**Kick-off: folding ten-litre crop-spraying quadcopter**

The regional plant-protection service is tendering for spraying drones to lend to village teams, whose terraces and wet fields no tractor can reach. We will bid with a folding quadcopter, at 500 a year.

**Work.** It carries 10 litres (10 kg). The service stocks 110° flat-fan tips of size 01, run at 3.5 bar, and we must use them. Total output is to be at least 1.5 L/min, and a full tank must be sprayed out in one flight.

**Power.** It flies on a pair of the service's six-cell packs, 10 Ah, 69 × 168 × 58 mm and 1.45 kg each, with QS10 sockets and good for 250 A. In series they give 44.4 V, and the craft is rated at 6500 W.

**Mass.** 13.7 kg with packs and an empty tank. The legal limit at take-off is 25 kg. Full thrust must be at least twice the take-off weight.

**Size.** Folded, it rides under a pickup's load cover: 750 × 750 mm and 550 mm high. Open, it must span no more than 2.5 m, to start from a farm track. One person folds it without tools or loose parts.

**Abuse.** It must survive a 3 g landing with a full tank, as well as crop chemicals, dust and hosing down. Teams fill it from buckets, so the filler needs a clear opening of at least 80 mm.

**Repair.** The tender scores upkeep. A district workshop must be able to change a motor or a blade with hand tools and no soldering.

**Cost.** €2,400 for parts and assembly, without packs.

**Our shop.** We are a small frame builder with machining and moulding. Our moulds for hollow ware open in two halves only, with no loose pieces, and we make no composites ourselves.

The designer's answer:

## What 25 kg in the air and 3 g on the ground ask for

- Hover: 25 kg × 9.81 / 4 = 61 N per rotor. Twice the weight is 123 N, so I design each rotor and arm for 150 N.
- Landing: 25 × 9.81 × 3 / 4 = 184 N per leg, taken as 190 N.
- Spraying: a size 01 tip passes 0.43 L/min at 3.5 bar. Four give 1.7 L/min and empty the tank in 5.8 minutes.

## Folding two metres into a pickup

The shafts stand 690 mm from the centre and the blades reach 407 mm. The open span is 2 × (690 + 407) = 2194 mm, with 976 − 814 = 162 mm between neighbouring tips.

| Choice | Option | At the brief's limits | Result |
|---|---|---|---|
| Fold | Arms drop | The motors swing into the splayed legs, and the spray rods would reach about 6 mm into the ground | Loses |
| | Arms swing level through 135° | Each lies along one side of the body | Chosen |
| Blades | Fixed | A folded shaft sits 137 mm off the side's middle and 264 mm out, so even turned toward a corner a blade may reach only √(238² + 111²) = 263 mm. Hover power rises by 407/263 = 1.5, and the packs last about 4.8 min, too short to empty the tank | Loses |
| | Folding, 407 mm | Hovers at about 80 A (estimate); 10 Ah lasts 7.5 min | Chosen |
| Tank | On top | Liquid high above the skids, over the electronics | Loses |
| | Between the legs | Liquid about 240 mm up, low between skids 258 mm to each side | Chosen |
| Arm tube, 38 × 1.5 mm | Aluminium | 0.97 kg for the set | Loses |
| | Carbon, E 70 GPa | Equal stiffness, 0.55 kg | Chosen |

All four arms fold anticlockwise. That keeps one hand of hinge, pod and catch, which serves the cost aim.

## A fold that must not rock

Full thrust puts 150 N × 0.352 m = 53 N m on the joint, or about 48 once the power unit's weight is taken off. A plain sleeve with 0.1 mm play over supports 16 mm apart would let the rotor move 0.1/16 × 352 = 2.2 mm.

The 54 mm lock sleeve therefore draws onto 1:12 tapers, with two bands on each hinge half. On the outer half the bands are 16 mm apart and carry 48/0.016 = 3 kN each. On 45 × 5 mm that is 13 MPa. The bands carry the moment; the hand only takes up play. Four turns free the thread, and the sleeve then slides to a rubber ring that keeps it on the arm.

Folded, a stud under each pod snaps into a fork on the next arm. The leads pass through the hinge in nylon bushes, with 60 mm of slack.

## Carbon beside aluminium in spray

The tubes come from a mill, cut, drilled and sealed, with a glass ply inside and out. Aluminium glued to them is anodised, and what stands in their holes is stainless. At the root clamp, 150 N × 0.552 m on a section modulus of 1510 mm³ gives 55 MPa.

## Rotors

Each rotor is driven directly. With 70% rotor efficiency, hover needs about 2.3 N m at 2500 rpm, against 3 N m rated. Full thrust at 3900 rpm needs about 5.7 N m against 6 N m peak, so that margin is thin. At 44.4 V and 100 rpm/V the motor would run free at 4440 rpm. Two 6001 bearings take the 150 N thrust easily: one alone has a static rating of about 2.4 kN, and a quarter of that is allowed along the shaft.

The blades are clamped between acetal washers by disc springs at about 140 N. They swing by hand and stay put.

## Legs, tank and filler

The legs are 20 × 1 mm tube. A landing load of 190 N acts 120 mm beside the socket: 22.9 N m / 270 mm³ = 85 MPa, against about 240 MPa yield.

The tank hangs on two bent tubes by four bolts in rubber bushes, which take up moulding shrinkage. The packs lie in a bay on its top and leave aft. A two-part mould that parts level cannot release an upright thread, so the filler neck is a separate moulding welded on.

## Materials and processes at 500 a year

| Pieces | Material | Process | What it asks of the shape |
|---|---|---|---|
| Lower and upper body | PP-GF30 | Injection moulded | Ribs, draft, rounded roots |
| Canopy | ASA | Injection moulded | 2.1 mm wall, 1.5° draft |
| Blades | PA6-GF30 | Injection moulded | Trailing edge 0.9 mm over most of the span |
| Hinge halves, lock sleeve | 6061-T6 | Turned, milled, hard anodised | Tapers and thread cut in one chucking |
| Motor pod | A380 | Die-cast, machined | Draft; a slide forms the tube socket |
| Bell, stator carrier | 6061-T6 | Turned | Round shapes |
| Hub; hub plate | 6061-T6 | Milled; laser-cut | Two set-ups; flat |
| Root clamps | 6063-T6 | Sawn extrusion | Constant section |
| Legs, hangers, rods | 6061-T6 | Bent tube | One bend radius per piece |
| Tank | HDPE | Rotation-moulded | 3 mm wall, no undercut |
| Neck collar; strainer | HDPE; PP | Injection moulded | Slides round the collar's thread |
| Tray, pump bracket | 5052-H32 | Laser-cut; tray folded | Flat blanks |

The cost aim settles two of these. Rotation moulding keeps the tank's tool cheap for 500 pieces, while 2,000 pods a year can carry a die.

## Power, signals and liquid

At 6500 W the packs give 146 A. With all motors at peak it is about 243 A for seconds, so the main loop has 180 A plugs (300 A peak), 6 AWG leads and a 250 A fuse. That fuse alone wouldn't keep a shorted arm lead from burning, so each arm has its own of 100 A, soldered on the distribution board. It is rated above the speed controller's 80 A, because a fuse that blows in flight stops a rotor and drops the craft. Pulling the main plug isolates the craft.

The flight controller's deck weighs about 147 g and stands on four gel mounts of 0.4 N/mm. It floats at √(1600/0.147)/2π = 17 Hz, below the 42 Hz of a rotor in full hover.

The pump, flow meter, tips and fittings are bought. Hoses of 8 mm run outside the arms, where a leak shows. The rods swing 45° each way under the pods.

## Assembly and service

1. Build each arm complete, with motor, leads and nozzle.
2. Lay the four arms in the lower body and bolt the upper body down with twelve bolts.
3. Fit the electronics, then legs and hangers.
4. Hang the tank with its pump, connect the hoses, and fit canopy and packs.

A motor comes off with four screws from below and one plug. A blade comes off with the four screws of its hub plate.

## Check against the brief

| Target | Verdict |
|---|---|
| 10 litres | **Missed** at the legal limit: the tank holds 10.5 L (estimate), but 25 kg leaves only 9.3 L |
| 13.7 kg empty with packs | **Missed**: about 15.7 kg. At least 2 kg must come off, plus what the sleeve catches add, first from the metal of the four arms but not from their lock sleeves; the arms must then be proved again at 150 N. If we get no lower than 15 kg, we must ask the service whether that will do |
| 25 kg at take-off | **Missed** with a full tank: 25.7 kg. Until the craft is down to 15 kg with its sleeve catches, weigh it and fill only what 25 kg leaves, about 9 litres |
| Thrust twice the weight | 600/252 = 2.4 by estimate, for seconds only; to be tested |
| Size 01 tips at 3.5 bar, 1.5 L/min | 1.7 L/min; to be tested at the tips |
| Tank emptied in one flight | 5.8 min at 80 A uses 7.7 of 10 Ah; to be tested |
| Service's packs, 44.4 V | Met: two packs take 139 mm of a 144 mm tray |
| 6500 W | To be tested: each motor takes 1625 of its rated 1700 W, but gives about 4 N m there against 3 N m rated, so its heating decides how long |
| Folded 750 × 750 × 550 mm | Plan met: about 645 mm from the laid-back blades to the filler cap, with 105 mm left for hose loops. Height met: 545 mm at the canopy and 535 mm at the blade bolts, with the pump about 100 mm off the ground. Legs 20 mm longer would make it 545 + 20 = 565 mm |
| Open span 2.5 m | Met: 2194 mm |
| Folds without tools or loose parts | No loose parts; freeing the sleeve's tapers by hand after a flight is to be tested |
| 3 g landing | To be tested: the leg tube sees 85 MPa, but sockets and tank hangers need a drop test |
| Chemicals, dust, hosing | To be tested. With a drain only in its middle, the lower body would hold water in 28 pockets between its ribs, so each has a 6 mm hole in its floor; gaps would cut the ribs that carry the clamps. The test must also show what spray and dust come in by the holes |
| Filler 80 mm | Met: 92 mm inside the strainer's mouth. Its rear edge lies 257 − 46 = 211 mm ahead of the centre, just where the canopy's nose ends. With the filler 24 mm further aft, the nose would overhang it, 46 mm above the neck, and leave 92 − 24 = 68 mm. Pouring from buckets is to be tested |
| Motor and blade change | Met with hand tools: four screws free either. The spare motor must come complete with carrier, bell, leads and plug, so that nothing is soldered; hub and blades move over to it with eight more screws |
| €2,400 | Not costed: parts and assembly must be priced before release. Served by four like arms, the rotation-moulded tank and die-cast pods |

Some weak spots remain:

- The lock sleeve has no second catch and relies on taper friction. If it works loose, the arm folds in flight, so each sleeve must get a sprung catch, released by hand, that stops it turning back. This is **missed** so far: how the catch holds at whatever angle the tapers seat, and keeps clear as the arm folds, has to be worked out.
- Its mouth is estimated at 165 MPa of 240 at full thrust, so it needs a proof load.
- A half short that draws little more than 100 A takes an arm's fuse long to clear. Its time against the heating of the 12 AWG lead is to be tested. A blown one means a new distribution board.
- The nozzles must be set radial before folding, or they meet the legs.

The model that follows has neither the lighter arms nor the sleeve catches yet. Both hold up its release.

design.py (build123d, millimetres) builds the pieces and their assembly, and ends with product, the parts list, where each made piece names the folder of its shop programs. Its other words: bodies: what moves as one, the first standing still; joins: how the copies of a body hold; joints: a tree, each at 0 in the pose drawn; stops: copies that meet at the end of a range; followers: pushed along until they touch; springs: their two ends; cables: drawn only; order: each copy with the way it comes from, and how far; show: about six seconds of the product at work; limbs: a latch, tab or flap that bends as part of its piece; carries: the load of its use; yearly: how many are made in a year; spec: the ratings, loads, sizes and flows of such a product; drives: what moves each axis; tools: tool points with their payload; balances: it walks, flies, swims or balances. Part 1 of 4:

FILE: design.py
"""Folding ten-litre crop-spraying quadcopter. The nose, with the filler, points to -y."""
import functools
import math

from build123d import *


X, Y, Z = Vector(1, 0, 0), Vector(0, 1, 0), Vector(0, 0, 1)
CORNERS = [(1, 1), (-1, 1), (-1, -1), (1, -1)]
LOW = (Align.CENTER, Align.CENTER, Align.MIN)
CUT = Mode.SUBTRACT

# ---- Layout. Radii run along an arm from the middle of the frame.
ARM_ANGLES = (45, 135, 225, 315)
ROTOR_ANGLES = (128, 38, 127, 38)
ARM_Z = 456
MOTOR_R = 690
HINGE_R = 338
TUBE_D, TUBE_WALL = 38, 1.5
GLUE_GAP = 0.1
FOLD = 135
SWING, SWING_STOP = 45, 49.5
BLADE_FOLD = 90

# ---- Canopy: corners of the plan (x, y, radius), rows of the ridge (y, height, half width to the shoulder)
BELLY_Z = 412
CANOPY_WALL, CANOPY_DRAFT, CANOPY_EDGE = 2.1, 1.5, 9
TAIL_Y, NOSE_Y = 208, -211
CANOPY_PLAN = [(80, TAIL_Y, 20), (86, 154, 30), (143, 97, 14), (143, -97, 14), (90, -150, 34), (70, NOSE_Y, 46)]
CANOPY_RIDGE = [(-230, 492, 40), (-185, 523, 45), (-140, 538, 52), (-95, 544, 62), (-50, 545, 76), (-5, 541, 88), (40, 534, 96), (85, 526, 99), (130, 517, 100), (175, 508, 100), (220, 499, 100)]
# Across the crown: share of the way to the shoulder (past 1: on to the eaves), share of the fall, place along the curve
CANOPY_CROWN = [(0, 0, 0), (0.5, 0.01, 4), (0.9, 0.035, 7), (1.12, 0.11, 8.6), (1.45, 0.36, 11.2), (1.78, 0.68, 14), (2, 1, 16.3)]
EAVES_X, EAVES_Z, SUMMIT_Y = 152, 458, -64
TAIL_SCREW_X, CANOPY_SCREW_Z = 16, 450
NOSE_SCREW = 18  # along the nose's side
LANDING_RIBS_Y = (-60, 60)
NOTCH, NOTCH_LEAN = 23, 3.5  # the mould's halves shut on each other along the notch's leaning sides
GROMMET_R, GROMMET_FLANGE, GROMMET_RIM, GROMMET_NECK = 169.3, 4, 27, 6.5

# ---- Centre body
BODY_WALL, RIB = 2.2, 1.6
CORNER_R, HORN_CORNER_R = BODY_WALL / 2, 0.8  # glass-filled plastic cracks at a sharp inside corner; on the horns a larger radius would leave a lump between the sockets
FLOOR_Z = BELLY_Z + BODY_WALL
BODY_INSET = 3.5
STUB_START, SADDLE_R, CLAMP_R = 60, 72, 124
CLAMP_H, CLAMP_L, CLAMP_GAP, CLAMP_BOLT, CLAMP_POST = 22, 28, 0.5, 24, 8
SEAT_Z, LID_Z = ARM_Z - CLAMP_H, ARM_Z + CLAMP_H
TOWER_D, TOWER_CORE, TOWER_TOP = 16.4, 12, 4
LIMITER_D, WASHER_M4, SLEEVE_TUBE, CROSS_HOLE = 8, 0.8, (6, 4.4), 6.1  # bolts are drawn tight on metal, never on plastic or a hollow tube
PILOT_L, ROOT_FLANGE = 5, (11, 1.5)  # the pilots of the threaded inserts locate the lower clamps and the stubs
TUBE_HOLE, SOCKET_PLAY, SOCKET_LEAD_IN = 6.3, 0.3, 1  # bent tubes spring into their sockets
CLAMP_BOLTS = [(CLAMP_R, -CLAMP_BOLT), (CLAMP_R, CLAMP_BOLT)]
ROOT_BOLTS = [(SADDLE_R, 0), *CLAMP_BOLTS]
BOLT_TOP, BOLT_BOTTOM = LID_Z + TOWER_TOP, SEAT_Z - TOWER_TOP
LID_HALF, LID_FLAT, LID_RIB_H = 118, 76, 7.5
LID_OPENING = (36, 62)  # half sizes; the board lifts out through it
LID_TOP = LID_Z + BODY_WALL
HORN_Z, HORN_DECK = ARM_Z - NOTCH, 3
HORN_PLAN = [(164.5, -22, 0), (176, -22, 4), (186, -32, 8), (203, -32, 8), (226, -9, 10), (225, 12, 10), (176, 22, 0), (164.5, 22, 0)]
BAND_R, BAND_L, BAND_D, BAND_FOOT = (199, 221), 7, 42, 12  # two bands on each stub stand on the horn, over the leg
SOCKET_Z, SOCKET_WALL, SOCKET_BOLT_Z, LEG_SLEEVE_L = 388, 3.2, 408, 47
SOCKET_TOP = HORN_Z - HORN_DECK
LEG_TOP = SOCKET_TOP - 7
# Webs that carry the landing from the sockets into the belly: inner end, outer end
WEBS, WEB_T, WEB_Z = [((131.5, 23), (207, 8)), ((86, 0), (203, 0)), ((131.5, -22), (190, -16))], 3, 394
BOARD_W, BOARD_L, BOARD_T, BOARD_Z = 56, 118, 2, 424
BOARD_HOLES = [(23 * i, 54 * j) for i, j in CORNERS]
ARM_PLUG_R, XT60_PITCH = 24, 7.2
MAIN_PITCH, MAIN_HOLE, MAIN_LEAD = 16, 6, 8  # 6 AWG
MAIN_PADS = [(MAIN_PITCH / 2, 50), (-MAIN_PITCH / 2, 50)]
AUX_PADS = [(16, 33), (-16, 33)]
AUX_PITCH = 5
ARM_FUSES, ARM_FUSE = [(13 * k, -38) for k in (-1.5, -0.5, 0.5, 1.5)], (11, 12, 5)
INLET_Y, INLET_W, INLET_L, INLET_SCREW = 183, 40, 22, 25
SOCKET_H, PLUG_TOP, INLET_DROP, INLET_FLANGE = 9, 20, 14, 2.5
XT60, XT30, QS10, MR60, PUMP_PLUG = (15.6, 8.2), (10.2, 5.4), (36, 18), (21, 9.5), (14, 9)  # the outlines of these standard plugs
GROMMET_AT, GROMMET_HOLE, PUMP_BORE, METER_BORE = (-62, 182), 18, (2.5, 5.2), (-3.5, 3.2)  # the hole passes the pump's plug; bores: place, diameter
DRAIN_D = 9
MODULE_X, MODULE_Y, MODULE = 46, 149, (32, 44, 15)
FUSE_AT, FUSE = (8, 133), (24, 50, 34)
BOSS_Z, LUG_T, MODULE_LUG, FUSE_LUG = FLOOR_Z + 9, 2, 26, 16
UNIT_SCREWS = [(MODULE_X * i, MODULE_Y + MODULE_LUG * j) for i, j in CORNERS] + [(FUSE_AT[0] + FUSE_LUG * i, FUSE_AT[1]) for i in (1, -1)]
DAMPERS = [(30 * i, 70 * j) for i, j in CORNERS]
DAMPER_D, DAMPER_H, DECK_T = 10, 8, 2
DAMPER_RATE = 0.4  # N/mm: soft enough for the light deck to float below the rotors' speed in flight
DAMPER_Z = LID_TOP + LID_RIB_H
DECK_Z = DAMPER_Z + DAMPER_H
DECK_W, DECK_FRONT, DECK_BACK, DECK_SLOT_X = 84, -128, 88, 31
CONTROLLER = (40, 54, 15)
SIGNAL_PLUG, SIGNAL_DEPTH, SIGNAL_GRIP = (8, 4.5), 5, 3
PORT_H, THROTTLE_Y, MODULE_PORT, METER_PORT_H = 7, 8, (18, 10.8), 4.2
ANTENNA_Y, ANTENNA_D, RECEIVER_AT, RECEIVER = -99, 50, (0, 62), (26, 40, 12)

# ---- Arm hinge: x runs outward from the faces that butt
SOCKET_D = 43
PIVOT = (-6.5, 17.5)
PIN_D, PIN_L, BUSH_SEAT = 4, 22, 6
# The sleeve splints the joint. Its thread draws it onto self-holding 1:12 tapers, two bands on each half, which carry the arm's moment whatever the hand's torque:
# 17 N m hovering and 48 at full thrust are 1.1 and 3 kN on bands 16 apart, 13 MPa. The tapers are turned to gauges, within 0.01; they and the thread are hard anodised and greased
TAPER, SEAT_D, MOUTH_D = 12, 45, 49  # diameters at the faces that butt, and at the sleeve's mouth
MOUTH_END, LAND_X, WAIST, COLLAR_END = -18.5, -5.5, (5, 16), 21  # the ends of the bands
THREAD_D, THREAD_ROOT, THREAD_PITCH, THREAD_FLANK, THREAD_TOOL, THREAD_PLAY = 48, 46.2, 3, 15, 1.4, 0.3  # stub trapezoidal
THREAD_START, THREAD_TURNS, THREAD_RELIEF = -17.5, 5, 3
BRAKE_X, BRAKE_ROOT = 25, 45.5  # in flight the tapers hold the sleeve with 9 N m or more; an O-ring in the lip drags on the arm and keeps the spray off them
INNER_L, INNER_WEB, INNER_SCREWS = 58, 17, -37
OUTER_L, OUTER_WEB, OUTER_SEAT, OUTER_CORE, OUTER_SCREWS = 79, 11, 31, 36, 51
SLOT_W, SLOT_DEPTH, SLOT_END, SLOT_CORNER = 14, 14.7, -17.2, 4.2
TONGUE_W, TONGUE_END, KNUCKLE_R = 13.8, -16.5, 5.2
TONGUE_L = KNUCKLE_R - PIVOT[0]
HINGE_BUSH = (BUSH_SEAT + 0.02, PIN_D + 0.04, TONGUE_W - 0.1)  # outside, bore, length
WINDOW_Y, WINDOW = -3, (23, 10.8, 2.6)  # length, width, corner
# Nylon bushes line the windows, so that the leads slide on no metal as the arm folds; the way through them passes an XT60 plug
LEAD_WAY, LEAD_DRAFT, BUSH_FLANGE = (16.2, 8.8), 0.5, 2.5
MOUTH_FLANGE, MOUTH_SPIGOT, MOUTH_ROUND = (25, 16, 4.5), INNER_WEB - SLOT_DEPTH, 2.4
TONGUE_FLANGE, TONGUE_SPIGOT, TONGUE_ROUND, TONGUE_HORN = (-12.5, 19, 6.6), 8, 1.5, 8  # the flange's two ends and its half width; folded, the leads lie on the horn
SPIGOT_ROUND = (1.8, 0.4)
LIGHT_HOLES, LIGHT_D, LIGHT_DEPTH = [(4.6 * i, 12.5 * j) for i, j in CORNERS], 8, (12, 6)  # they lighten the two halves, drilled from the sockets
STEP_Y, STEP_DEPTH, STEP_CORNER = 12, 8.5, 3.2
NOTCH_AT, NOTCH_D = (3.6, 22.9), 10.8
RING_X, RING_L, RING_SEAT, RING_D = 66.5, 10, 41, 45
RAMP_L, RAMP_ANGLE = 2, 15  # ISO 3601-2 lead-ins for the sleeve's O-ring, at the socket's end and out of the stop ring's groove; tumbling rounds their edges
SLEEVE_D, SLEEVE_BACK, SLEEVE_FRONT, SLEEVE_TRAVEL = 54, -23, 29, 36
FLUTES, FLUTE_D, FLUTE_DEPTH = 14, 16, 1
SOCKET_BORE = (TUBE_D + GLUE_GAP) / 2


def ramp(x):
    """The two points (radius, x) of a lead-in that starts at x and rises to the outer half's socket."""
    return [(SOCKET_D / 2 - RAMP_L * math.tan(math.radians(RAMP_ANGLE)), x), (SOCKET_D / 2, x - RAMP_L)]


def seat(x):
    """The point (radius, x) on the taper that spans the joint."""
    return (SEAT_D - x / TAPER) / 2, x


def mouth_seat(x):
    """The point (radius, x) on the taper at the sleeve's mouth."""
    return (MOUTH_D - (x - SLEEVE_BACK) / TAPER) / 2, x


THREAD_X, THREAD_END, RUN_OUT_R = MOUTH_END + THREAD_RELIEF, LAND_X - 0.5, THREAD_ROOT / 2 - 0.1
INNER_SOCKET = [(SOCKET_D / 2 - 0.5, -INNER_L), (SOCKET_D / 2, 0.5 - INNER_L), (SOCKET_D / 2, SLEEVE_BACK - 1)]
INNER_MOUTH = [mouth_seat(SLEEVE_BACK), mouth_seat(MOUTH_END)]
INNER_NOSE = [(THREAD_D / 2, THREAD_END - 1.2), seat(THREAD_END), seat(-0.4), (SEAT_D / 2 - 0.4, 0)]
INNER_INSIDE = [(SOCKET_BORE + 0.5, -INNER_L), (SOCKET_BORE, 0.5 - INNER_L), (SOCKET_BORE, -INNER_WEB), (0, -INNER_WEB)]
OUTER_OUTSIDE = [*ramp(OUTER_L), (SOCKET_D / 2, COLLAR_END + 0.5), seat(COLLAR_END), seat(LAND_X), (seat(LAND_X)[0], -TONGUE_L)]
OUTER_INSIDE = [(SOCKET_BORE + 0.5, OUTER_L), (SOCKET_BORE, OUTER_L - 0.5), (SOCKET_BORE, OUTER_SEAT), (OUTER_CORE / 2, OUTER_SEAT), (OUTER_CORE / 2, OUTER_WEB), (0, OUTER_WEB)]
SLEEVE_BORE, SLEEVE_LIP, SLEEVE_RELIEF = (THREAD_ROOT + THREAD_PLAY) / 2, SOCKET_D / 2 + 0.1, THREAD_D / 2 + 0.4
NUT_END = LAND_X - THREAD_RELIEF
SLEEVE_RELIEFS = [(NUT_END, LAND_X), WAIST]
NUT_BEVEL = [(SLEEVE_BORE, NUT_END - SLEEVE_RELIEF + SLEEVE_BORE), (SLEEVE_RELIEF, NUT_END)]  # the thread runs out on a 45 degree chamfer, so its last turn leaves no feather
SLEEVE_OUTSIDE = [(SLEEVE_D / 2 - 0.6, SLEEVE_BACK), (SLEEVE_D / 2, SLEEVE_BACK + 0.6), (SLEEVE_D / 2, SLEEVE_FRONT - 10), (SLEEVE_D / 2 - 3, SLEEVE_FRONT)]
SLEEVE_INSIDE = [
    (MOUTH_D / 2 + 0.3, SLEEVE_BACK), mouth_seat(SLEEVE_BACK + 0.3), mouth_seat(MOUTH_END + 0.7), (SLEEVE_BORE, MOUTH_END + 1.3), (SLEEVE_BORE, LAND_X), seat(LAND_X),
    seat((SEAT_D - 2 * SLEEVE_LIP) * TAPER), (SLEEVE_LIP, SLEEVE_FRONT),
]
SCREW_SINK, RUBBER_GRIP, FOAM_GRIP = 0.3, 1, 0.6
# No aluminium touches carbon: the tubes have a glass ply inside and out and sealed ends and holes, what is glued to them is anodised, and what stands in their holes is stainless.
# The liner's flange lies on the hinge's seat, with a bead of epoxy between it and the tube's end; a pin through one of its tapped holes places it as it is glued
LINER_D, LINER_BORE, LINER_BOSS, LINER_FLANGE, LINER_WALL, END_SEAL = TUBE_D - 2 * TUBE_WALL - 2 * GLUE_GAP, 27, 8, 0.8, 0.8, 0.2
LINER_SCREWS = OUTER_SCREWS - OUTER_SEAT
LINER_L = LINER_SCREWS + LINER_BOSS / 2
LINER_OUTSIDE = [(LINER_D / 2 - 0.5, LINER_L), (LINER_D / 2, LINER_L - 0.5), (LINER_D / 2, LINER_FLANGE), (TUBE_D / 2 - 0.1, LINER_FLANGE), (TUBE_D / 2 - 0.1, 0)]
LINER_INSIDE = [(LINER_D / 2 - LINER_WALL, 0), (LINER_D / 2 - LINER_WALL, LINER_L - LINER_BOSS - 1.5), (LINER_BORE / 2, LINER_L - LINER_BOSS), (LINER_BORE / 2, LINER_L)]
STUB_END = HINGE_R - INNER_WEB - LINER_FLANGE - END_SEAL

# ---- Arm catch, under the inner hinge: its fork stops the next arm, folded, and holds it by a stud under the pod with 22 N, or 8 N m
STUD_D, STUD_L = 8, 10
CATCH_Z, CATCH_T, CATCH_BOSS, SADDLE_RIBS, SADDLE_W = -25, 3, 10, (-29, -45, -55), 26
CATCH_PLAN = [(-27, 14, 2), (-57, 14, 2), (-57, -8, 8), (-72, -27, 4), (-72, -37), (-68, -41), (-60, -32), (-50, -20, 8), (-27, -14, 2)]
FORK_H, JAW_T, JAW_ROOT, JAW_TIP, FORK_BACK, STOP_W = 8, 2.4, 12, -6.5, 15, 3.6
JAW_INSIDE = [(JAW_ROOT, 4.2), (-1, 4.2), (-2.75, 3), (-3.2, 3), (JAW_TIP, 5.2)]  # from the stud: along its way, and across
JAW_OUTSIDE = JAW_INSIDE[0][1] + JAW_T

# ---- Power unit: z runs up from the arm's axis, x outward from the shaft
POD_D, POD_BOTTOM, POD_TOP, POD_WALL, POD_DRAFT = 103, -22, 11, 2, 1.5
POD_MOUTH, POD_SHOULDER, POD_SEAT = -110, -57.5, -60
POD_BORE, POD_BORE_Z, POD_LEAD_IN = 99, 4.8, 0.5
WAY_D, WAY_TOP, WAY_RECESS, LEADS_Z = 34, 2.2, (-52.5, 8.5), -7  # the way for the leads
EAR_X, EAR_Z, EAR_L, EAR_T, EAR_POCKET = -101, -24.5, 17, 7.5, (9, 3.5)
# The largest bore grips the smallest tube when the slit has closed by 0.5 of its 2; 1 N m on the screw then holds 25 N m about the tube. The tube goes in wet with sealant
POD_SOCKET, POD_SLIT, SAW_D, SAW_END = TUBE_D + 0.05, 2, 50, (-82, -41.5)
LOCATING_X, LOCATING_Z = -70, 24
PILLAR_R, PILLAR_D = 44.5, 8.5
PILLARS = [(PILLAR_R * i / math.sqrt(2), PILLAR_R * j / math.sqrt(2)) for i, j in CORNERS]
ESC, ESC_X = (66, 34, 12), 5
PHASE_LEAD, PHASE_PITCH, PHASE_HOLE, PHASE_R, PHASE_ANGLES = 4, 6.5, 7, 35, (100, 120, 140)  # 12 AWG
PHASE_SOCKET = Vector(-25 - ESC_X, -PHASE_PITCH, ESC[2] + MR60[1] / 2 + 0.5)
MOTOR_D, MOTOR_BOTTOM, MOTOR_TOP = 110, 15, 42
SHAFT_D, BEARING_D, BEARING_W = 12, 28, 8  # 6001-2RS
BEARING_Z, BEARING_SEAT = (14.2, 29), BEARING_D - 0.016  # N7
CIRCLIP_D, CIRCLIP_T, CIRCLIP_GROOVE = 29.4, 1.2, 1.3  # DIN 472 for a 28 bore
POST_D, POST_TOP, FLANGE_TOP = 36, 38.5, 13
STATOR_D, STATOR_Z, STATOR_H, STATOR_SLOTS, MAGNETS = 100, 19.5, 13, 36, 42
SEAL_Z, SEAL_ROOT, SEAL_W, SEAL_CORD = 7, 96.5, 2.2, 1.5
SPIGOT = POD_BORE / 2 - 0.05
CARRIER_UPPER = [(POST_D / 2 - 0.5, POST_TOP), (POST_D / 2 - 0.025, POST_TOP - 0.5), (POST_D / 2 - 0.025, STATOR_Z), (POST_D / 2 + 2, STATOR_Z), (POST_D / 2 + 2, FLANGE_TOP), (POD_D / 2 - 0.5, FLANGE_TOP), (POD_D / 2, FLANGE_TOP - 0.5), (POD_D / 2, POD_TOP)]
CARRIER_LOWER = [(SPIGOT - 0.5, 5), (SPIGOT, 5.5), (SPIGOT, POD_TOP), (POD_D / 2, POD_TOP)]
CARRIER_INSIDE = [(41, 5), (41, POD_TOP), (BEARING_D / 2 + 0.4, POD_TOP), (BEARING_SEAT / 2, POD_TOP + 0.4), (BEARING_SEAT / 2, BEARING_Z[1] + BEARING_W), (12, BEARING_Z[1] + BEARING_W), (12, POST_TOP)]
BELL_UNDER, BELL_BOSS, HUB_D, YOKE_TOP, YOKE_BORE = 40, 47, 34, 36, 106.4
BELL_UPPER = [(HUB_D / 2 - 0.4, BELL_BOSS), (HUB_D / 2, BELL_BOSS - 0.4), (HUB_D / 2, MOTOR_TOP), (MOTOR_D / 2 - 0.8, MOTOR_TOP), (MOTOR_D / 2, MOTOR_TOP - 0.8), (MOTOR_D / 2, YOKE_TOP)]
BELL_LOWER = [(YOKE_BORE / 2 - 0.4, 33), (YOKE_BORE / 2 - 0.025, 33.4), (YOKE_BORE / 2 - 0.025, YOKE_TOP), (MOTOR_D / 2, YOKE_TOP)]
BELL_INSIDE = [(51.8, 33), (51.8, BELL_UNDER), (SHAFT_D / 2 - 0.015, BELL_UNDER), (SHAFT_D / 2 - 0.015, BELL_BOSS)]
VENTS, VENT_CUTTER, VENT_R, VENT_Z, VENT_H = 18, 20, 61.2, 37.2, 2
SHAFT_HEAD_D, SHAFT_HEAD_H, SHAFT_END = 16, 3, BEARING_Z[0] + 0.6  # short, so that its screw clamps the inner rings
SHAFT_OUTSIDE = [(SHAFT_D / 2 - 0.5, SHAFT_END), (SHAFT_D / 2, SHAFT_END + 0.5), (SHAFT_D / 2, BELL_BOSS), (SHAFT_HEAD_D / 2 - 0.025, BELL_BOSS), (SHAFT_HEAD_D / 2 - 0.025, BELL_BOSS + SHAFT_HEAD_H)]
SPACER = (27.9, 24, BEARING_Z[1] - BEARING_Z[0] - BEARING_W)  # outside, bore, length
INNER_SPACER = (16.8, 12.1, SPACER[2])
SHAFT_COLLAR = (16.8, 12.1, BELL_UNDER - BEARING_Z[1] - BEARING_W)
HUB_SCREWS = [(10 * i, 4.7 * j) for i, j in CORNERS]
HUB_SCREW_Z, HUB_UNDER, HUB_TOP = 52, 58, 64
BLADE_R, ROOT_T, ROOT_W, ROOT_L, WASHER_T, PLATE_T = 28, 6, 27, 26, 0.5, 3
# Three disc springs in series, 2.7 free and 1.2 flat, clamp the root with 140 N; over the 0.3 each way that root, washers, bush and damp can add up to, with 115 to 157
DISCS, DISC_T, DISC_H, DISC_BORE = 3, 0.4, 0.6, 8.2  # DISC_H: the fitted height of one
DISC_GAP = DISCS * DISC_H
BLADE_Z = HUB_TOP + WASHER_T + ROOT_T / 2
PLATE_Z = HUB_TOP + 2 * WASHER_T + ROOT_T + DISC_GAP
BAR_X, BAR_Y, BAR_W = 11, 11.5, 6.8
HUB_TIP, HUB_WAIST = 8, 5.8
HUB_FOOT, HUB_NECK, LOBE_R, LOBE_D, LOBE_BLEND = 4, 31, 16, 14, 6.5
BLADE_BUSH = (7.8, 5.1, PLATE_Z - HUB_TOP)
BLADE_EYE, WASHER_D = 8, 16
# Blade stations: radius, leading edge, trailing edge, pitch angle, thickness, thickness of the trailing edge. A rotor lifts about 62 N at 2500 rpm and 150 N at 3900
BLADE_STATIONS = [
    (46, 12.5, -12.5, 0, 5.4, 5), (62, 14.5, -15.5, 6, 5.9, 4.8), (82, 25, -26, 14, 5.6, 1.8), (105, 28, -29, 17, 4.8, 0.9), (160, 25, -25, 16, 4.2, 0.9),
    (230, 21, -19, 13.5, 3.6, 0.9), (300, 17, -14, 11, 3, 0.9), (360, 14, -9, 10, 2.4, 0.9), (390, 10, -6, 9.5, 1.9, 0.9), (407, 6, -3, 9.5, 1.4, 0.9),
]
BLADE_FOIL = [(1, 0), (0.8, 0.42), (0.55, 0.85), (0.3, 1), (0.12, 0.8), (0.03, 0.42)]  # share of chord, share of thickness
BLADE_CAMBER = 0.05

# ---- Spray rod: z runs up from the pod's underside, x outward from the rod
ROD_X, ROD_D, ROD_WALL, ROD_BEND = 16, 20, 1, 40
ROD_TOP, ROD_DROP, ROD_REACH = -2.5, -146, 94
ROD_PATH = [(0, 0, ROD_TOP), (0, 0, ROD_DROP), (ROD_REACH, 0, ROD_DROP)]
HOLDER_L, HOLDER_D, HOLDER_BORE, HOLDER_FLANGE, HOLDER_SCREW = 26, 25.4, 20.2, 4, 23
PLUG_D, PLUG_FLANGE, PLUG_END = 17.7, 24, -26
PLUG_OUTSIDE = [(PLUG_D / 2 - 0.5, PLUG_END), (PLUG_D / 2, PLUG_END + 0.5), (PLUG_D / 2, ROD_TOP), (PLUG_FLANGE / 2, ROD_TOP), (PLUG_FLANGE / 2, -0.2)]
# The button's shoulder locks in one of three holes. Its thin end stays proud when pushed, and runs in a slot between them; the outer holes are its stops
BUTTON_Z, BUTTON_D, BUTTON_SEAT, BUTTON_SHOULDER, BUTTON_TIP, BUTTON_END, BUTTON_HEAD, BUTTON_TRAVEL = -16, 5, 6.5, 12.4, 17.5, 3, 1.2, 3
BUTTON_OUTSIDE = [
    (BUTTON_END / 2 - 0.5, BUTTON_TIP), (BUTTON_END / 2, BUTTON_TIP - 0.5), (BUTTON_END / 2, BUTTON_SHOULDER), (BUTTON_D / 2 - 0.35, BUTTON_SHOULDER), (BUTTON_D / 2 - 0.05, BUTTON_SHOULDER - 0.3),
    (BUTTON_D / 2 - 0.05, BUTTON_SEAT), (3.3, BUTTON_SEAT), (3.3, BUTTON_SEAT - BUTTON_HEAD),
]
BUTTON_SLOT, BUTTON_SLOT_X = BUTTON_END + 0.4, -8
BUTTON_STEM = 4  # guides the spring and ends the travel
SPRING_D, SPRING_WIRE, SPRING_SEAT, SPRING_FREE, SPRING_BORE, PLUG_THREAD_END = 5.5, 0.45, 4, 13, 6.8, 2
SPRING_L = SPRING_SEAT + BUTTON_SEAT - BUTTON_HEAD
BUTTON_BACK = BUTTON_TRAVEL - SPRING_SEAT
NOZZLE_CLAMP_L, NOZZLE_CLAMP_D, NOZZLE_EAR, NOZZLE_SLIT, NOZZLE_SCREW_Z = 24, 26, 6, 2, 18.5
NOZZLE_X = ROD_REACH - NOZZLE_CLAMP_L / 2
FEED_Z, BLOCK_W, BLOCK_BOTTOM = -32, 17, -44
NOZZLE_STEM, VALVE_TILT = 38, 33
FITTING_L, FITTING_NUT = 23, 15
HOSE_D, CLIP_REACH, CLIP_T = 8, 12, 1.5
CLIP_EYE = HOSE_D / 2 + 0.2 + CLIP_T

# ---- Landing gear and hangers
LEG_D, LEG_WALL, LEG_BEND = 20, 1, 40
LEG_X, LEG_Y, KNEE_Z = 150, 147, 368
SKID_X, ELBOW_Y, FOAM_D = 258, 312, 40
SKID_Z = FOAM_D / 2
JOINER_Y, JOINER_D, JOINER_L, JOINER_SPIGOT, JOINER_BORE, JOINER_SCREW = 125, 24, 14, 18, 9.5, 16
JOINER_OUTSIDE = [(PLUG_D / 2 - 0.5, JOINER_L / 2 + JOINER_SPIGOT), (PLUG_D / 2, JOINER_L / 2 + JOINER_SPIGOT - 0.5), (PLUG_D / 2, JOINER_L / 2), (JOINER_D / 2 - 0.5, JOINER_L / 2), (JOINER_D / 2, JOINER_L / 2 - 0.5)]
SKID_L = 2 * JOINER_Y - JOINER_L
LEG_PATH = [(LEG_X, LEG_Y, LEG_TOP), (LEG_X, LEG_Y, KNEE_Z), (SKID_X, ELBOW_Y, SKID_Z), (SKID_X, JOINER_Y + JOINER_L / 2, SKID_Z)]
FOAM_UP, FOAM_END = 138, 151
HANGER_D, HANGER_WALL, HANGER_BEND, HANGER_Y, HANGER_FOOT, HANGER_KNEE, HANGER_BOLT = 16, 1, 32, 125, 80, 376, 43
BOOM_CLIP_X, BOOM_CLIP_BORE, BOOM_CLIP_W = -19, 19, 9

# ---- Tank
TANK_WALL, TANK_ROUND = 3, 10
TANK_TOP, TANK_PARTING, KEEL_Z = 315, 296, 158
FLANGE_X, FLANGE_Z, FLANGE_UNDER = 179, 308, 286
SPOUT_W, SPOUT_TOP, SPOUT_SIDE = 126, 323, [(-350, 309), (-150, 254), (-150, 340), (-350, 340)]
# Half outlines of the tank's swellings: plan (x, y), side (y, z), front (x, z)
TANK_BODY = [(108, -160), (134, -134), (134, 134), (108, 160)], [(46, 180), (86, 218), (166, 226), (166, TANK_TOP)], [(124, 170), (131, 325)]
TANK_KEEL = [(84, -172), (84, 172)], [(108, KEEL_Z), (175, 216), (175, 299)], [(70, 148), (78, 325)]
TANK_FLANGE = [(112, -146), (FLANGE_X, -96), (FLANGE_X, 96), (112, 146)], [(200, FLANGE_UNDER), (200, FLANGE_Z)], [(200, 270), (200, 330)]
PANEL_X, PANEL_Y, PANEL_RISE, PANEL_ROUND = 102, 128, 1.2, 4  # a raised panel wraps each corner
# Recesses, with outlines like the swellings', and their places along y: a hand hold under each end, and a channel in the keel's heel
TANK_GRIP, GRIP_Y = ([(70, -50), (70, 50)], [(41, 150), (30, 230)], [(66, 150), (55, 230)]), 189
TANK_CHANNEL, CHANNEL_Y = ([(70, -50), (70, 50)], [(35, 140), (30, 169)], [(35, 140), (30, 169)]), 122
BAY_W, BAY_L, BAY_Z, BAY_GATE = 196, 274, 301, 76  # the gate's sill is level with the floor, so the bay drains aft
FILLER_Y, NECK_D, NECK_TOP, NECK_OPENING = -257, 118, 366, 96  # the strainer's mouth lies clear of the canopy's nose
# Under the cap the neck is a moulding of its own, welded on the tank's shoulder with its spigot in a sawn hole: a two-part rotational mould can't let go of a thread
NECK_SEAT, NECK_EDGE, NECK_WALL, NECK_SPIGOT, NECK_RIBS, STRAINER_Z = 336, 4, 3, 5, 6, NECK_TOP - 3
NECK_HOLE = NECK_OPENING + 2 * NECK_WALL
# The filler's thread is a coarse ridge of two turns, 0.5 clear of the cap all round
CAP_PITCH, CAP_TURNS, FLANK = 6, 2, 30
RIDGE_Z, RIDGE_D, RIDGE_CREST = 347.1, 122.6, 1
CAP_MINOR, CAP_THREAD, GROOVE_ROOT, CAP_THREAD_Z = NECK_D + 1, RIDGE_D + 1, 1.4, (-20, -8)
SUMP_Y, SUMP_Z, OUTLET_D = 50, 146, 16
TIE_HOLE, SPARE_HOLE = (164, 72), (164, 52)
FLOAT = 2  # each way along a slot, for the tank's shrinkage
# A rubber bush on each bolt's sleeve centres the tank and takes up its shrinkage. Its collar presses the flange on the hanger with 160 N (70 on a flange 0.8 thin); the full tank hangs on it with 37
TANK_EYE, TANK_BUSH_D, TANK_BUSH_T, TANK_BUSH_L, TANK_BUSH_GRIP, TANK_BUSH_SQUEEZE, PENNY_T = 11, 20, 8, 26, 0.4, 1.4, 1.2
TANK_BUSH_Z = FLANGE_UNDER - TANK_BUSH_T + TANK_BUSH_SQUEEZE
INSERT_L = 8
TRAY_Y, TRAY_W, TRAY_L, TRAY_T, TRAY_H = 31, 144, 196, 1.5, 26
TRAY_SCREWS = [(50 * i, TRAY_Y + 90 * j) for i, j in CORNERS]
STRAP_Y, STRAP_W, STRAP_T, STRAP_SLOT_Z = 42, 25, 1.5, 16
PACK, PACK_PLUG_Z, PAD_T = (69, 168, 58), 36, 2
BRACKET_W, BRACKET_FRONT, BRACKET_BACK, BRACKET_T = 110, -156, 6, 4
BRACKET_SCREWS = [(40, -92), (-40, -92), (40, -66), (-40, -66)]
BRACKET_Z = KEEL_Z - BRACKET_T
PUMP_Y, PUMP_DROP, PUMP_D, PUMP_FEET = -32, 29, 46, [(20 * i, 31 * j) for i, j in CORNERS]
PORT_Z, PORT_D, PUMP_PORT, PUMP_BACK, FOOT_T = 135, 13, (40, 17), -86, 2.5  # push-in ports, all toward +x, so that the hoses go on in loops
OUTLET_PORT, DRAIN_THREAD, DRAIN_Z = 26, (20, 1.5), (-19, -27)
PUMP_SOCKET = Vector(-60, PUMP_D / 2 - 1, -PUMP_DROP)
PUMP_JOURNAL, PUMP_DRUM, PUMP_PLAY, PUMP_SHAFT_X, PUMP_DRUM_X = 8, 30, 0.05, (-84, -16), (-78, -28)
METER_Y, METER_FEET, METER_PORT, METER_FORK = -112, 31, 26, 35
METER_WAYS = (0, -METER_FORK, 180 + METER_FORK)
CAP_WALL, CAP_H, CAP_RIBS, VENT_Y = 2.5, 40, 20, -28  # the vent points forward, clear of the nose, when the thread lets go
GASKET_D, GASKET_BORE, GASKET_T, GASKET_SQUEEZED = CAP_THREAD + 0.6, NECK_HOLE, 4, 2.8  # closed-cell sponge, tight in the groove behind the cap's thread
CAP_Z, CAP_TOP = NECK_TOP + GASKET_SQUEEZED, CAP_WALL + 0.8
STRAINER_H, STRAINER_WALL = 46, 1.5
HANGER_Z, HANGER_TOP = FLANGE_Z + HANGER_D / 2, FLANGE_Z + HANGER_D
HANGER_PATH = [(0, HANGER_Y, LEG_TOP), (0, HANGER_Y, HANGER_KNEE), (0, HANGER_FOOT, HANGER_Z), (0, -HANGER_FOOT, HANGER_Z), (0, -HANGER_Y, HANGER_KNEE), (0, -HANGER_Y, LEG_TOP)]
TEE_X, TEE_Z, TEE_PORT = FLANGE_X + 9, FLANGE_Z + 7, 17


# ---- Shapes that many pieces share
def slope(angle):
    return math.tan(math.radians(angle))


def polar(r, angle, z=0):
    return Vector(r * math.cos(math.radians(angle)), r * math.sin(math.radians(angle)), z)


def outline(corners, plane=Plane.XY):
    """A face through corners (x, y) or (x, y, radius)."""
    face = Face(Wire.make_polygon([c[:2] for c in corners]))
    for x, y, *radius in corners:
        if radius and radius[0]:
            face = face.fillet_2d(radius[0], [face.vertices().sort_by_distance((x, y, 0))[0]])
    return plane * face


def both_sides(corners):
    return corners + [(-x, *rest) for x, *rest in corners[::-1]]


def half_section(points, axis="Z"):
    """The face to revolve, through points (radius, place along the axis)."""
    points = [p for p, q in zip(points, points[1:] + points[:1]) if p != q]
    return Face(Wire.make_polygon([(r, 0, h) if axis == "Z" else (h, r, 0) for r, h in points]))


def groove(d0, d1, start, width, axis="Z"):
    return half_section([(d0 / 2, start), (d1 / 2, start), (d1 / 2, start + width), (d0 / 2, start + width)], axis)


def drafted(face, z0, z1, angle):
    """A prism on the face, from z0 to z1, that narrows on its way."""
    face = face.faces()[0].moved(Pos(0, 0, z0))
    if face.normal_at().Z * (z1 - z0) < 0:
        face = -face
    return Solid.extrude_taper(face, (0, 0, z1 - z0), angle)


def post(x, y, z0, z1, d, angle=1):
    """A round post that narrows from z0 to the diameter d at z1."""
    h = abs(z1 - z0)
    return Solid.make_cone(d / 2 + h * slope(angle), d / 2, h, Plane((x, y, z0), z_dir=(0, 0, z1 - z0)))


def rib(a, b, z0, z1, t=RIB):
    """A drafted rib from a to b, t thick at its root on z0."""
    a, b = Vector(*a), Vector(*b)
    side = (b - a).normalized().cross(Z) * t / 2
    return drafted(Face(Wire.make_polygon([a + side, b + side, b - side, a - side])), z0, z1, 0.6)


def inside_corners(part):
    """The sharp edges at which two faces meet in a hollow."""
    sides = {}
    for face in part.faces():
        for edge in face.edges():
            sides.setdefault(edge, []).append((face.normal_at(edge @ 0.5), edge % 0.5))
    return [edge for edge, ((normal, way), *others) in sides.items() if others and normal.cross(others[0][0]).dot(way) < -0.2]


def rib_roots(part, *floors):
    """The inside corners that rise, or lie on one of the floors: all but the small steps on top of the ribs."""
    ends = [(edge, (edge @ 0).Z, (edge @ 1).Z) for edge in inside_corners(part)]
    return [edge for edge, a, b in ends if abs(a - b) > 4 or any(abs(a - z) + abs(b - z) < 0.01 for z in floors)]


def pin(at, along, d, length):
    return Solid.make_cylinder(d / 2, length, Plane(at, z_dir=along))


def hole(at, along, d, depth, **more):
    """A drilled hole; more: tap, tap_depth, pitch, countersink, ream."""
    return dict(at=list(Vector(at)), along=list(Vector(along)), d=d, depth=depth, **more)


def bores(holes):
    """What the drills, taps and countersinks take away."""
    out = []
    for h in holes:
        r, deep = h.get("ream", h["d"]) / 2, h["depth"]
        mouth = h.get("tap", 2 * r) / 2
        side = [(mouth, -0.5)]
        if "countersink" in h:
            side = [(h["countersink"] / 2, -0.5), (h["countersink"] / 2, 0), (mouth, h["countersink"] / 2 - mouth)]
        if "tap" in h:
            side += [(mouth, h["tap_depth"]), (r, h["tap_depth"])]
        section = half_section([(0, -0.5), *side, (r, deep), (0, deep + 0.6 * r)])
        out.append(Plane(h["at"], z_dir=h["along"]) * Solid.revolve(section, 360, Axis.Z))
    return out


def bent_line(points, radius):
    """The centre line of a tube through points, with one radius at all its corners."""
    points, edges = [Vector(p) for p in points], []
    last = points[0]
    for a, b, c in zip(points, points[1:], points[2:]):
        u, v = (b - a).normalized(), (c - b).normalized()
        reach = radius * slope(u.get_angle(v) / 2)
        edges += [Edge.make_line(last, b - u * reach), Edge.make_tangent_arc(b - u * reach, u, b + v * reach)]
        last = b + v * reach
    return Wire([*edges, Edge.make_line(last, points[-1])])


def bent_tube(points, radius, d, wall, holes=()):
    with BuildPart() as tube:
        with BuildSketch(Plane(points[0], z_dir=Vector(points[1]) - Vector(points[0]))):
            Circle(d / 2)
            Circle(d / 2 - wall, mode=CUT)
        sweep(path=bent_line(points, radius))
        if holes:
            add(bores(holes), mode=CUT)
    return tube.part


def ring(d, bore, length, holes=()):
    with BuildPart() as part:
        with BuildSketch():
            Circle(d / 2)
            Circle(bore / 2, mode=CUT)
        extrude(amount=length)
        if holes:
            add(bores(holes), mode=CUT)
    return part.part


def thread_turns(pitch, flank, tip_d, tip, foot_d, start, turns, plane=Plane.XY):
    """Turns of a right-hand ridge or groove that rises from start along the plane's normal; it is tip wide at tip_d and widens toward foot_d."""
    foot = tip / 2 + abs(tip_d - foot_d) / 2 * slope(flank)
    section = half_section([(foot_d / 2, -foot), (tip_d / 2, -tip / 2), (tip_d / 2, tip / 2), (foot_d / 2, foot)])
    turn = Solid.sweep(section, Wire([Edge.make_helix(pitch, pitch, tip_d / 2)]), is_frenet=True)
    return [turn.moved(Location(plane) * Pos(0, 0, start + k * pitch) * Rot(0, 0, 90)) for k in range(turns)]


def round_the_arms(shapes):
    return [s.rotate(Axis.Z, a) for a in ARM_ANGLES for s in shapes]


def four_ways(shapes):
    """The shapes of one corner, mirrored to all four."""
    pair = shapes + [s.mirror(Plane.YZ) for s in shapes]
    return pair + [s.mirror(Plane.XZ) for s in pair]


# ---- Canopy and centre body
def canopy_plan(inset=0):
    face = outline(both_sides(CANOPY_PLAN)[::-1])
    return Face(face.outer_wire().offset_2d(-inset)) if inset else face


@functools.cache
def canopy_form(inset):
    """The crown, trimmed to the plan, with a round edge; inset gives the room inside."""
    sections = []
    across = [(side, *entry) for side, half in ((-1, CANOPY_CROWN[:0:-1]), (1, CANOPY_CROWN)) for entry in half]
    places = [side * place for side, _, _, place in across]
    for y, top, shoulder in CANOPY_RIDGE:
        points = [Vector(side * (shoulder * min(share, 1) + (EAVES_X - shoulder) * max(share - 1, 0)), y, top - fall * (top - EAVES_Z)) for side, share, fall, _ in across]
        if inset:
            curve = Edge.make_spline(points, parameters=places)
            points = [p + curve.tangent_at(p).cross(-Y) * inset * (1.15 if y < -160 else 1) for p in points]
        a, b = points[0], points[-1]
        skirt = Wire.make_polygon([b, (b.X, y, BELLY_Z - 20), (a.X, y, BELLY_Z - 20), a], close=False)
        sections.append(Wire([Edge.make_spline(points, parameters=places), *skirt.edges()]))
    form = (drafted(canopy_plan(inset), BELLY_Z, BELLY_Z + 140, CANOPY_DRAFT) & Solid.make_loft(sections)).solids()[0]
    return form.fillet(CANOPY_EDGE - inset, form.faces().sort_by(Axis.Z)[-1].edges())


def arch(half, bottom, lean=0):
    """A round-topped opening about the arm's axis; its sides spread downward by the angle lean."""
    y, z, _ = polar(half, lean)
    foot = y + (z - bottom) * slope(lean)
    top = Edge.make_three_point_arc((0, y, z), (0, 0, half), (0, -y, z))
    sides = Wire.make_polygon([(0, -y, z), (0, -foot, bottom), (0, foot, bottom), (0, y, z)], close=False)
    return Face(Wire([top, *sides.edges()]))


def canopy_notches():
    return round_the_arms([Solid.extrude(arch(NOTCH, BELLY_Z - ARM_Z - 1, NOTCH_LEAN).moved(Pos(GROMMET_R - 8, 0, ARM_Z)), X * 12)])


NOSE_CORNER = Vector(*CANOPY_PLAN[-2][:2], CANOPY_SCREW_Z)
NOSE_SIDE = (Vector(*CANOPY_PLAN[-1][:2], CANOPY_SCREW_Z) - NOSE_CORNER).normalized()
# Places of the canopy's screws on the plan, each with the way inward
CANOPY_SCREWS = [
    (Vector(side * p.X, p.Y, p.Z), Vector(side * way.X, way.Y))
    for p, way in ((Vector(TAIL_SCREW_X, TAIL_Y, CANOPY_SCREW_Z), -Y), (NOSE_CORNER + NOSE_SIDE * NOSE_SCREW, NOSE_SIDE.cross(Z))) for side in (1, -1)
]
CANOPY_HOLES = [hole(p + way * (CANOPY_SCREW_Z - BELLY_Z) * slope(CANOPY_DRAFT), way, 3.2, 4) for p, way in CANOPY_SCREWS]


def landing_ribs():
    """They stand on the lower body's rim."""
    side = CANOPY_PLAN[2][0]
    return [rib((way * (side - 7), y), (way * side, y), ARM_Z + 36, ARM_Z, 1.8) & canopy_form(CANOPY_WALL / 2) for way in (1, -1) for y in LANDING_RIBS_Y]


def make_canopy(drilled=True):
    with BuildPart() as canopy:
        add(canopy_form(0))
        add(canopy_form(CANOPY_WALL), mode=CUT)
        add(landing_ribs())
        add(canopy_notches(), mode=CUT)
        if drilled:
            add(bores(CANOPY_HOLES), mode=CUT)
    return canopy.part


def make_root_grommet():
    with BuildPart() as grommet:
        extrude(arch(GROMMET_RIM, -NOTCH), GROMMET_FLANGE, dir=X)
        extrude(arch(NOTCH, -NOTCH), GROMMET_NECK, dir=-X)
        Cylinder((TUBE_D - RUBBER_GRIP) / 2, 4 * GROMMET_NECK, rotation=(0, 90, 0), mode=CUT)
    return grommet.part


def body_notches(reach=12):
    section = outline([(-NOTCH, HORN_Z), (NOTCH, HORN_Z), (NOTCH + 1.5, ARM_Z + 2), (-NOTCH - 1.5, ARM_Z + 2)], Plane.YZ.offset(GROMMET_R - 9))
    return round_the_arms([Solid.extrude(section, X * reach)])


def tube_beds():
    return round_the_arms([pin((STUB_START - 5, 0, ARM_Z), X, TUBE_D, 170)])


def tower_cores():
    return round_the_arms([post(x, y, BELLY_Z - 1, BOLT_BOTTOM, TOWER_CORE) for x, y in ROOT_BOLTS])


def bolt_seats(z0, z1):
    """Holes in the lid for the saddle's sleeve and the clamps' limiters, from z0 to z1."""
    return round_the_arms([post(SADDLE_R, 0, z0, z1, CROSS_HOLE, 0.5), *[pin((x, y, z0), Z * (z1 - z0), LIMITER_D, abs(z1 - z0)) for x, y in CLAMP_BOLTS]])


def horn_deck():
    """Between the bands it carries a saddle for the stub."""
    middle = sum(BAND_R) / 2
    with BuildPart() as deck:
        extrude(outline(HORN_PLAN, Plane.XY.offset(SOCKET_TOP)), HORN_DECK, dir=Z)
        add(rib((middle, -12), (middle, 12), HORN_Z - 1, HORN_Z + 7, 2.5))
        fillet(inside_corners(deck.part), HORN_CORNER_R)
    return deck.part


def horn_webs():
    """Deep at the sockets, they run out under the belly."""
    webs = []
    for a, b in WEBS:
        side = outline([(a[0] - 2, BELLY_Z - 1), (GROMMET_R, WEB_Z), (b[0] + 2, WEB_Z), (b[0] + 2, HORN_Z), (a[0] - 2, HORN_Z)], Plane.XZ.offset(-40))
        webs.append((rib(a, b, SOCKET_TOP + 1, SOCKET_Z, WEB_T) & Solid.extrude(side, -Y * 80)).solids()[0])
    return webs


SOCKETS = [(LEG_Y, LEG_D), (HANGER_Y, HANGER_D)]

SOCKET_LEAN = (SOCKET_BOLT_Z - SOCKET_Z) * slope(0.6)
BOLT_HEAD_Y = LEG_Y + LEG_D / 2 + SOCKET_WALL + SOCKET_LEAN + 0.05
BOLT_NUT_Y = BOLT_HEAD_Y - LEG_SLEEVE_L
RIM_IN = BODY_INSET + (ARM_Z - CANOPY_SCREW_Z) * slope(1)
LOWER_BODY_HOLES = [
    *[hole(p + way * RIM_IN, way, 4, 6) for p, way in CANOPY_SCREWS],
    *[hole((LEG_X * i, BOLT_HEAD_Y * j, SOCKET_BOLT_Z), -Y * j, CROSS_HOLE, LEG_SLEEVE_L + 1) for i, j in CORNERS],
    *[hole((LEG_X * i, y * j, SOCKET_Z), Z, d + SOCKET_PLAY, LEG_TOP - SOCKET_Z, countersink=d + SOCKET_PLAY + 2 * SOCKET_LEAD_IN) for y, d in SOCKETS for i, j in CORNERS],
    hole((0, 0, SOCKET_Z), Z, DRAIN_D, FLOOR_Z - SOCKET_Z + 1),
]


# Each pocket between the ribs drains by a hole of its own; gaps would cut the ribs that carry the clamps
WEEP_D = 6
WEEPS = [
    *[Vector(x * i, y * j) for x, y in ((85, 40), (121, 50)) for i, j in CORNERS],
    *[polar(r, a) for r in (78, 121) for a in (0, 90, 180, 270)],
    *[Vector(r, y).rotate(Axis.Z, a) for r, y in ((104, 8), (144, -10), (144, 10)) for a in ARM_ANGLES],
]
BODY_BOSSES = [(x, y, BOARD_Z) for x, y in BOARD_HOLES] + [(x, y, BOSS_Z) for x, y in (*UNIT_SCREWS, (-INLET_SCREW, INLET_Y), (INLET_SCREW, INLET_Y))]


def body_room():
    """The hollow of the lower body, round its towers, ribs and bosses."""
    side = CANOPY_PLAN[2][0] - BODY_INSET - 1.8
    root = FLOOR_Z - 0.5
    low, high = FLOOR_Z + 6, SEAT_Z - 2
    near, far = polar(SADDLE_R, 45).X, Vector(CLAMP_R, -CLAMP_BOLT).rotate(Axis.Z, 45)
    with BuildPart() as room:
        add(drafted(canopy_plan(BODY_INSET + BODY_WALL), ARM_Z, FLOOR_Z, 1))
        fillet(room.faces().sort_by(Axis.Z)[0].edges(), 1.5)
        # Under each arm: bolt towers, saddles and ribs
        add(round_the_arms([
            post(SADDLE_R, 0, root, SEAT_Z + 6, TOWER_D),
            *[post(CLAMP_R, y, root, SEAT_Z, TOWER_D) for y in (-CLAMP_BOLT, CLAMP_BOLT)],
            rib((SADDLE_R, -18), (SADDLE_R, 18), root, ARM_Z - 9, 2),
            rib((CLAMP_R, -CLAMP_BOLT), (CLAMP_R, CLAMP_BOLT), root, SEAT_Z, 2),
            *[rib((SADDLE_R, y / 4), (CLAMP_R, y), root, high, 2) for y in (-CLAMP_BOLT, CLAMP_BOLT)],
            *[rib((CLAMP_R, y), (GROMMET_R - 4.8, y * 0.75), root, high, t) for y, t in ((-CLAMP_BOLT, 4.6), (0, 2.4), (CLAMP_BOLT, 3))],
        ]), mode=CUT)
        # Ribs from arm to arm, and out to the sides
        ties = [rib((near, -near), (near, near), root, low), rib((far.X, -far.Y), (far.X, far.Y), root, high, 2)]
        add([tie.rotate(Axis.Z, turn) for turn in (0, 90, 180, 270) for tie in ties], mode=CUT)
        add([rib((way * near, y), (way * side, y), root, low) for way in (1, -1) for y in (-22, 22)], mode=CUT)
        # Bosses for the board, the inlet, the modules and the canopy's screws
        add([post(x, y, root, z, 6.5) for x, y, z in BODY_BOSSES], mode=CUT)
        add([rib(*[list(p + way * (BODY_INSET + deep))[:2] for deep in (1.3, 4.7)], root, ARM_Z - 1, 12) for p, way in CANOPY_SCREWS], mode=CUT)
    return room.part


def make_lower_body(drilled=True):
    horn = [horn_deck(), *horn_webs()]
    with BuildPart() as body:
        add(drafted(canopy_plan(BODY_INSET), ARM_Z, BELLY_Z, 1))
        fillet(body.faces().sort_by(Axis.Z)[0].edges(), 4)
        # Horns with the sockets for legs and hangers
        add(four_ways([s.rotate(Axis.Z, 45) for s in horn] + [post(LEG_X, y, SOCKET_TOP + 1, SOCKET_Z, d + 2 * SOCKET_WALL, 0.6) for y, d in SOCKETS]))
        add(four_ways([post(LEG_X, y, SOCKET_Z, SOCKET_TOP, d - 0.8, 0.5) for y, d in SOCKETS]), mode=CUT)
        fillet(rib_roots(body.part, BELLY_Z, SOCKET_TOP), HORN_CORNER_R)
        add(body_room(), mode=CUT)
        add(body_notches(), mode=CUT)
        add(tube_beds(), mode=CUT)
        fillet(rib_roots(body.part, FLOOR_Z), CORNER_R)
        add([post(x, y, z, FLOOR_Z, 2.2, 0.5) for x, y, z in BODY_BOSSES], mode=CUT)
        add(tower_cores(), mode=CUT)
        add(round_the_arms([pin((x, y, BOLT_BOTTOM), Z, LIMITER_D, TOWER_TOP + 7) for x, y in ROOT_BOLTS]), mode=CUT)
        with BuildSketch(Plane.XY.offset(BELLY_Z)):
            with Locations((0, INLET_Y)):
                RectangleRounded(INLET_W + 0.4, INLET_L + 0.4, 2)
            with Locations(GROMMET_AT):
                Circle(GROMMET_HOLE / 2)
            with Locations(*WEEPS):
                Circle(WEEP_D / 2)
        extrude(amount=BODY_WALL, mode=CUT)
        if drilled:
            add(bores(LOWER_BODY_HOLES), mode=CUT)
    return body.part


def lid_plan(inset=0):
    half, flat = LID_HALF - inset, LID_FLAT - inset * slope(22.5)
    return outline([(x, y, 6 - inset) for x, y in both_sides([(flat, -half), (half, -flat), (half, flat), (flat, half)])])


def lid_opening(grown=0):
    return outline([((LID_OPENING[0] + grown) * i, (LID_OPENING[1] + grown) * j, 14 + grown) for i, j in CORNERS])


def make_upper_body():
    top = DAMPER_Z
    with BuildPart() as lid:
        add(drafted(lid_plan(), LID_Z, top, 1))
        add(drafted(lid_plan(2), top, LID_TOP, 1), mode=CUT)
        add(drafted(lid_opening(2.2), LID_Z + 1, top, 1))
        add(round_the_arms([
            *[rib((40, y), (135.9, y), LID_Z + 1, top - 0.5) for y in (-12, 12)],
            *[rib((x, -12), (x, 12), LID_Z + 1, top - 0.5) for x in (88, 108)],
            post(SADDLE_R, 0, LID_Z + 1, LID_Z - 6, 11),
            *[post(x, y, LID_Z + 1, BOLT_TOP, 13) for x, y in ROOT_BOLTS],
            *[rib((x, -17), (x, 17), LID_Z + 1, ARM_Z + 11, 2) for x in (SADDLE_R, SADDLE_R + 22)],
        ]))
        for turn in (0, 90, 180, 270):
            add([r.rotate(Axis.Z, turn) for r in (rib((LID_OPENING[0] + 1, 0), (LID_HALF - 1, 0), LID_Z + 1, top - 0.5), *[rib((x, 17 - x), (x, x - 17), LID_Z + 1, top - 0.5) for x in (70, 92)])])
        add([post(x, y, LID_Z + 1, top, 8.4) for x, y in DAMPERS])
        fillet(rib_roots(lid.part, LID_Z, LID_TOP), CORNER_R)
        add([pin((x, y, top), -Z, 4, 7) for x, y in DAMPERS], mode=CUT)
        add(drafted(lid_opening(), top, LID_Z, 1), mode=CUT)
        add(tube_beds(), mode=CUT)
        add(bolt_seats(BOLT_TOP, LID_Z - 5), mode=CUT)
    return lid.part


def make_root_sleeve():
    return ring(*SLEEVE_TUBE, BOLT_TOP - SEAT_Z - PILOT_L)


PILOT_TOP, PILOT_R = TOWER_TOP + PILOT_L, SLEEVE_TUBE[0] / 2
ROOT_INSERT_OUTSIDE = [
    (PILOT_R - 0.4, PILOT_TOP), (PILOT_R, PILOT_TOP - 0.4), (PILOT_R, TOWER_TOP), (LIMITER_D / 2 + 0.03, TOWER_TOP), (LIMITER_D / 2 + 0.03, 0), (ROOT_FLANGE[0] / 2, 0), (ROOT_FLANGE[0] / 2, -ROOT_FLANGE[1]),
]


def make_root_insert():
    """Knurled and tapped M4; z = 0 is the top of its flange."""
    return turned([(2, PILOT_TOP), *ROOT_INSERT_OUTSIDE, (2, -ROOT_FLANGE[1])])


def make_leg_sleeve():
    return ring(*SLEEVE_TUBE, LEG_SLEEVE_L)


def make_tank_sleeve():
    return ring(*SLEEVE_TUBE, HANGER_TOP - TANK_BUSH_Z)


def make_tank_bush():
    """z = 0 lies on the washer; the shank has a lead-in."""
    bore, shank = SLEEVE_TUBE[0] / 2, (TANK_EYE + TANK_BUSH_GRIP) / 2
    return turned([(bore, 0), (TANK_BUSH_D / 2, 0), (TANK_BUSH_D / 2, TANK_BUSH_T), (shank, TANK_BUSH_T), (shank, TANK_BUSH_L - 2), (shank - 1, TANK_BUSH_L), (bore, TANK_BUSH_L)])


ROOT_CLAMP_HOLES = [hole((0, y, CLAMP_H), -Z, d, depth) for d, depth in ((4.5, CLAMP_H + 1), (CROSS_HOLE, PILOT_L + 0.5)) for y in (-CLAMP_BOLT, CLAMP_BOLT)]


def root_clamp_section():
    with BuildSketch() as section:
        Circle(CLAMP_H)
        with Locations((-CLAMP_BOLT, 0), (CLAMP_BOLT, 0)):
            RectangleRounded(CLAMP_POST, 2 * CLAMP_H, 0.8)
        Circle(TUBE_D / 2, mode=CUT)
        with Locations((0, CLAMP_GAP - CLAMP_H)):
            Rectangle(4 * CLAMP_BOLT, 2 * CLAMP_H, mode=CUT)
        fillet([v for v in section.vertices() if abs(abs(v.X) - CLAMP_BOLT + CLAMP_POST / 2) < 0.01 and v.Y < CLAMP_H / 2], 0.8)
    return section.sketch


def make_root_clamp():
    with BuildPart() as clamp:
        extrude(Plane.YZ * root_clamp_section(), CLAMP_L / 2, both=True)
        add(bores(ROOT_CLAMP_HOLES), mode=CUT)
    return clamp.part


def make_distribution_board():
    with BuildPart() as board:
        with BuildSketch():
            RectangleRounded(BOARD_W, BOARD_L, 5)
            with Locations(*BOARD_HOLES):
                Circle(1.6, mode=CUT)
            with Locations(*MAIN_PADS):
                Circle(MAIN_HOLE / 2, mode=CUT)
            with Locations(*[polar(ARM_PLUG_R, a) + polar(pole * XT60_PITCH / 2, a + 90) for a in ARM_ANGLES for pole in (1, -1)]):
                Circle(2.25, mode=CUT)
            with Locations(*[(x + pole * AUX_PITCH / 2, y) for x, y in AUX_PADS for pole in (1, -1)]):
                Circle(0.9, mode=CUT)
        extrude(amount=BOARD_T)
    return board.part


def deck_shape():
    with BuildSketch() as shape:
        add(outline(both_sides([(22, DECK_FRONT, 12), (DECK_W / 2, -90, 12), (DECK_W / 2, DECK_BACK, 10)])))
        with Locations(*DAMPERS):
            Circle(1.7, mode=CUT)
        with Locations((-DECK_SLOT_X, 0), (DECK_SLOT_X, 0)):
            SlotOverall(60, 12, rotation=90, mode=CUT)
    return shape.sketch


def make_controller_deck():
    with BuildPart() as deck:
        extrude(deck_shape(), DECK_T)
    return deck.part


# ---- Arms
def radial_holes(x, r, depth, d, ways=(Z, Y, -Y, -Z), **more):
    return [hole(X * x + way * r, -way, d, depth, **more) for way in ways]


STUB_L = STUB_END - STUB_START
ARM_START = HINGE_R + OUTER_SEAT + LINER_FLANGE + END_SEAL
ARM_L = MOTOR_R + POD_SEAT - ARM_START
STUB_HOLES = [*radial_holes(HINGE_R + INNER_SCREWS - STUB_START, TUBE_D / 2, 4, 3.2), hole((SADDLE_R - STUB_START, 0, TUBE_D / 2), -Z, CROSS_HOLE, TUBE_D + 1)]
ARM_HOLES = [*radial_holes(HINGE_R + OUTER_SCREWS - ARM_START, TUBE_D / 2, 4, 3.2), hole((MOTOR_R + LOCATING_X - ARM_START, 0, TUBE_D / 2), -Z, 4.1, 4)]
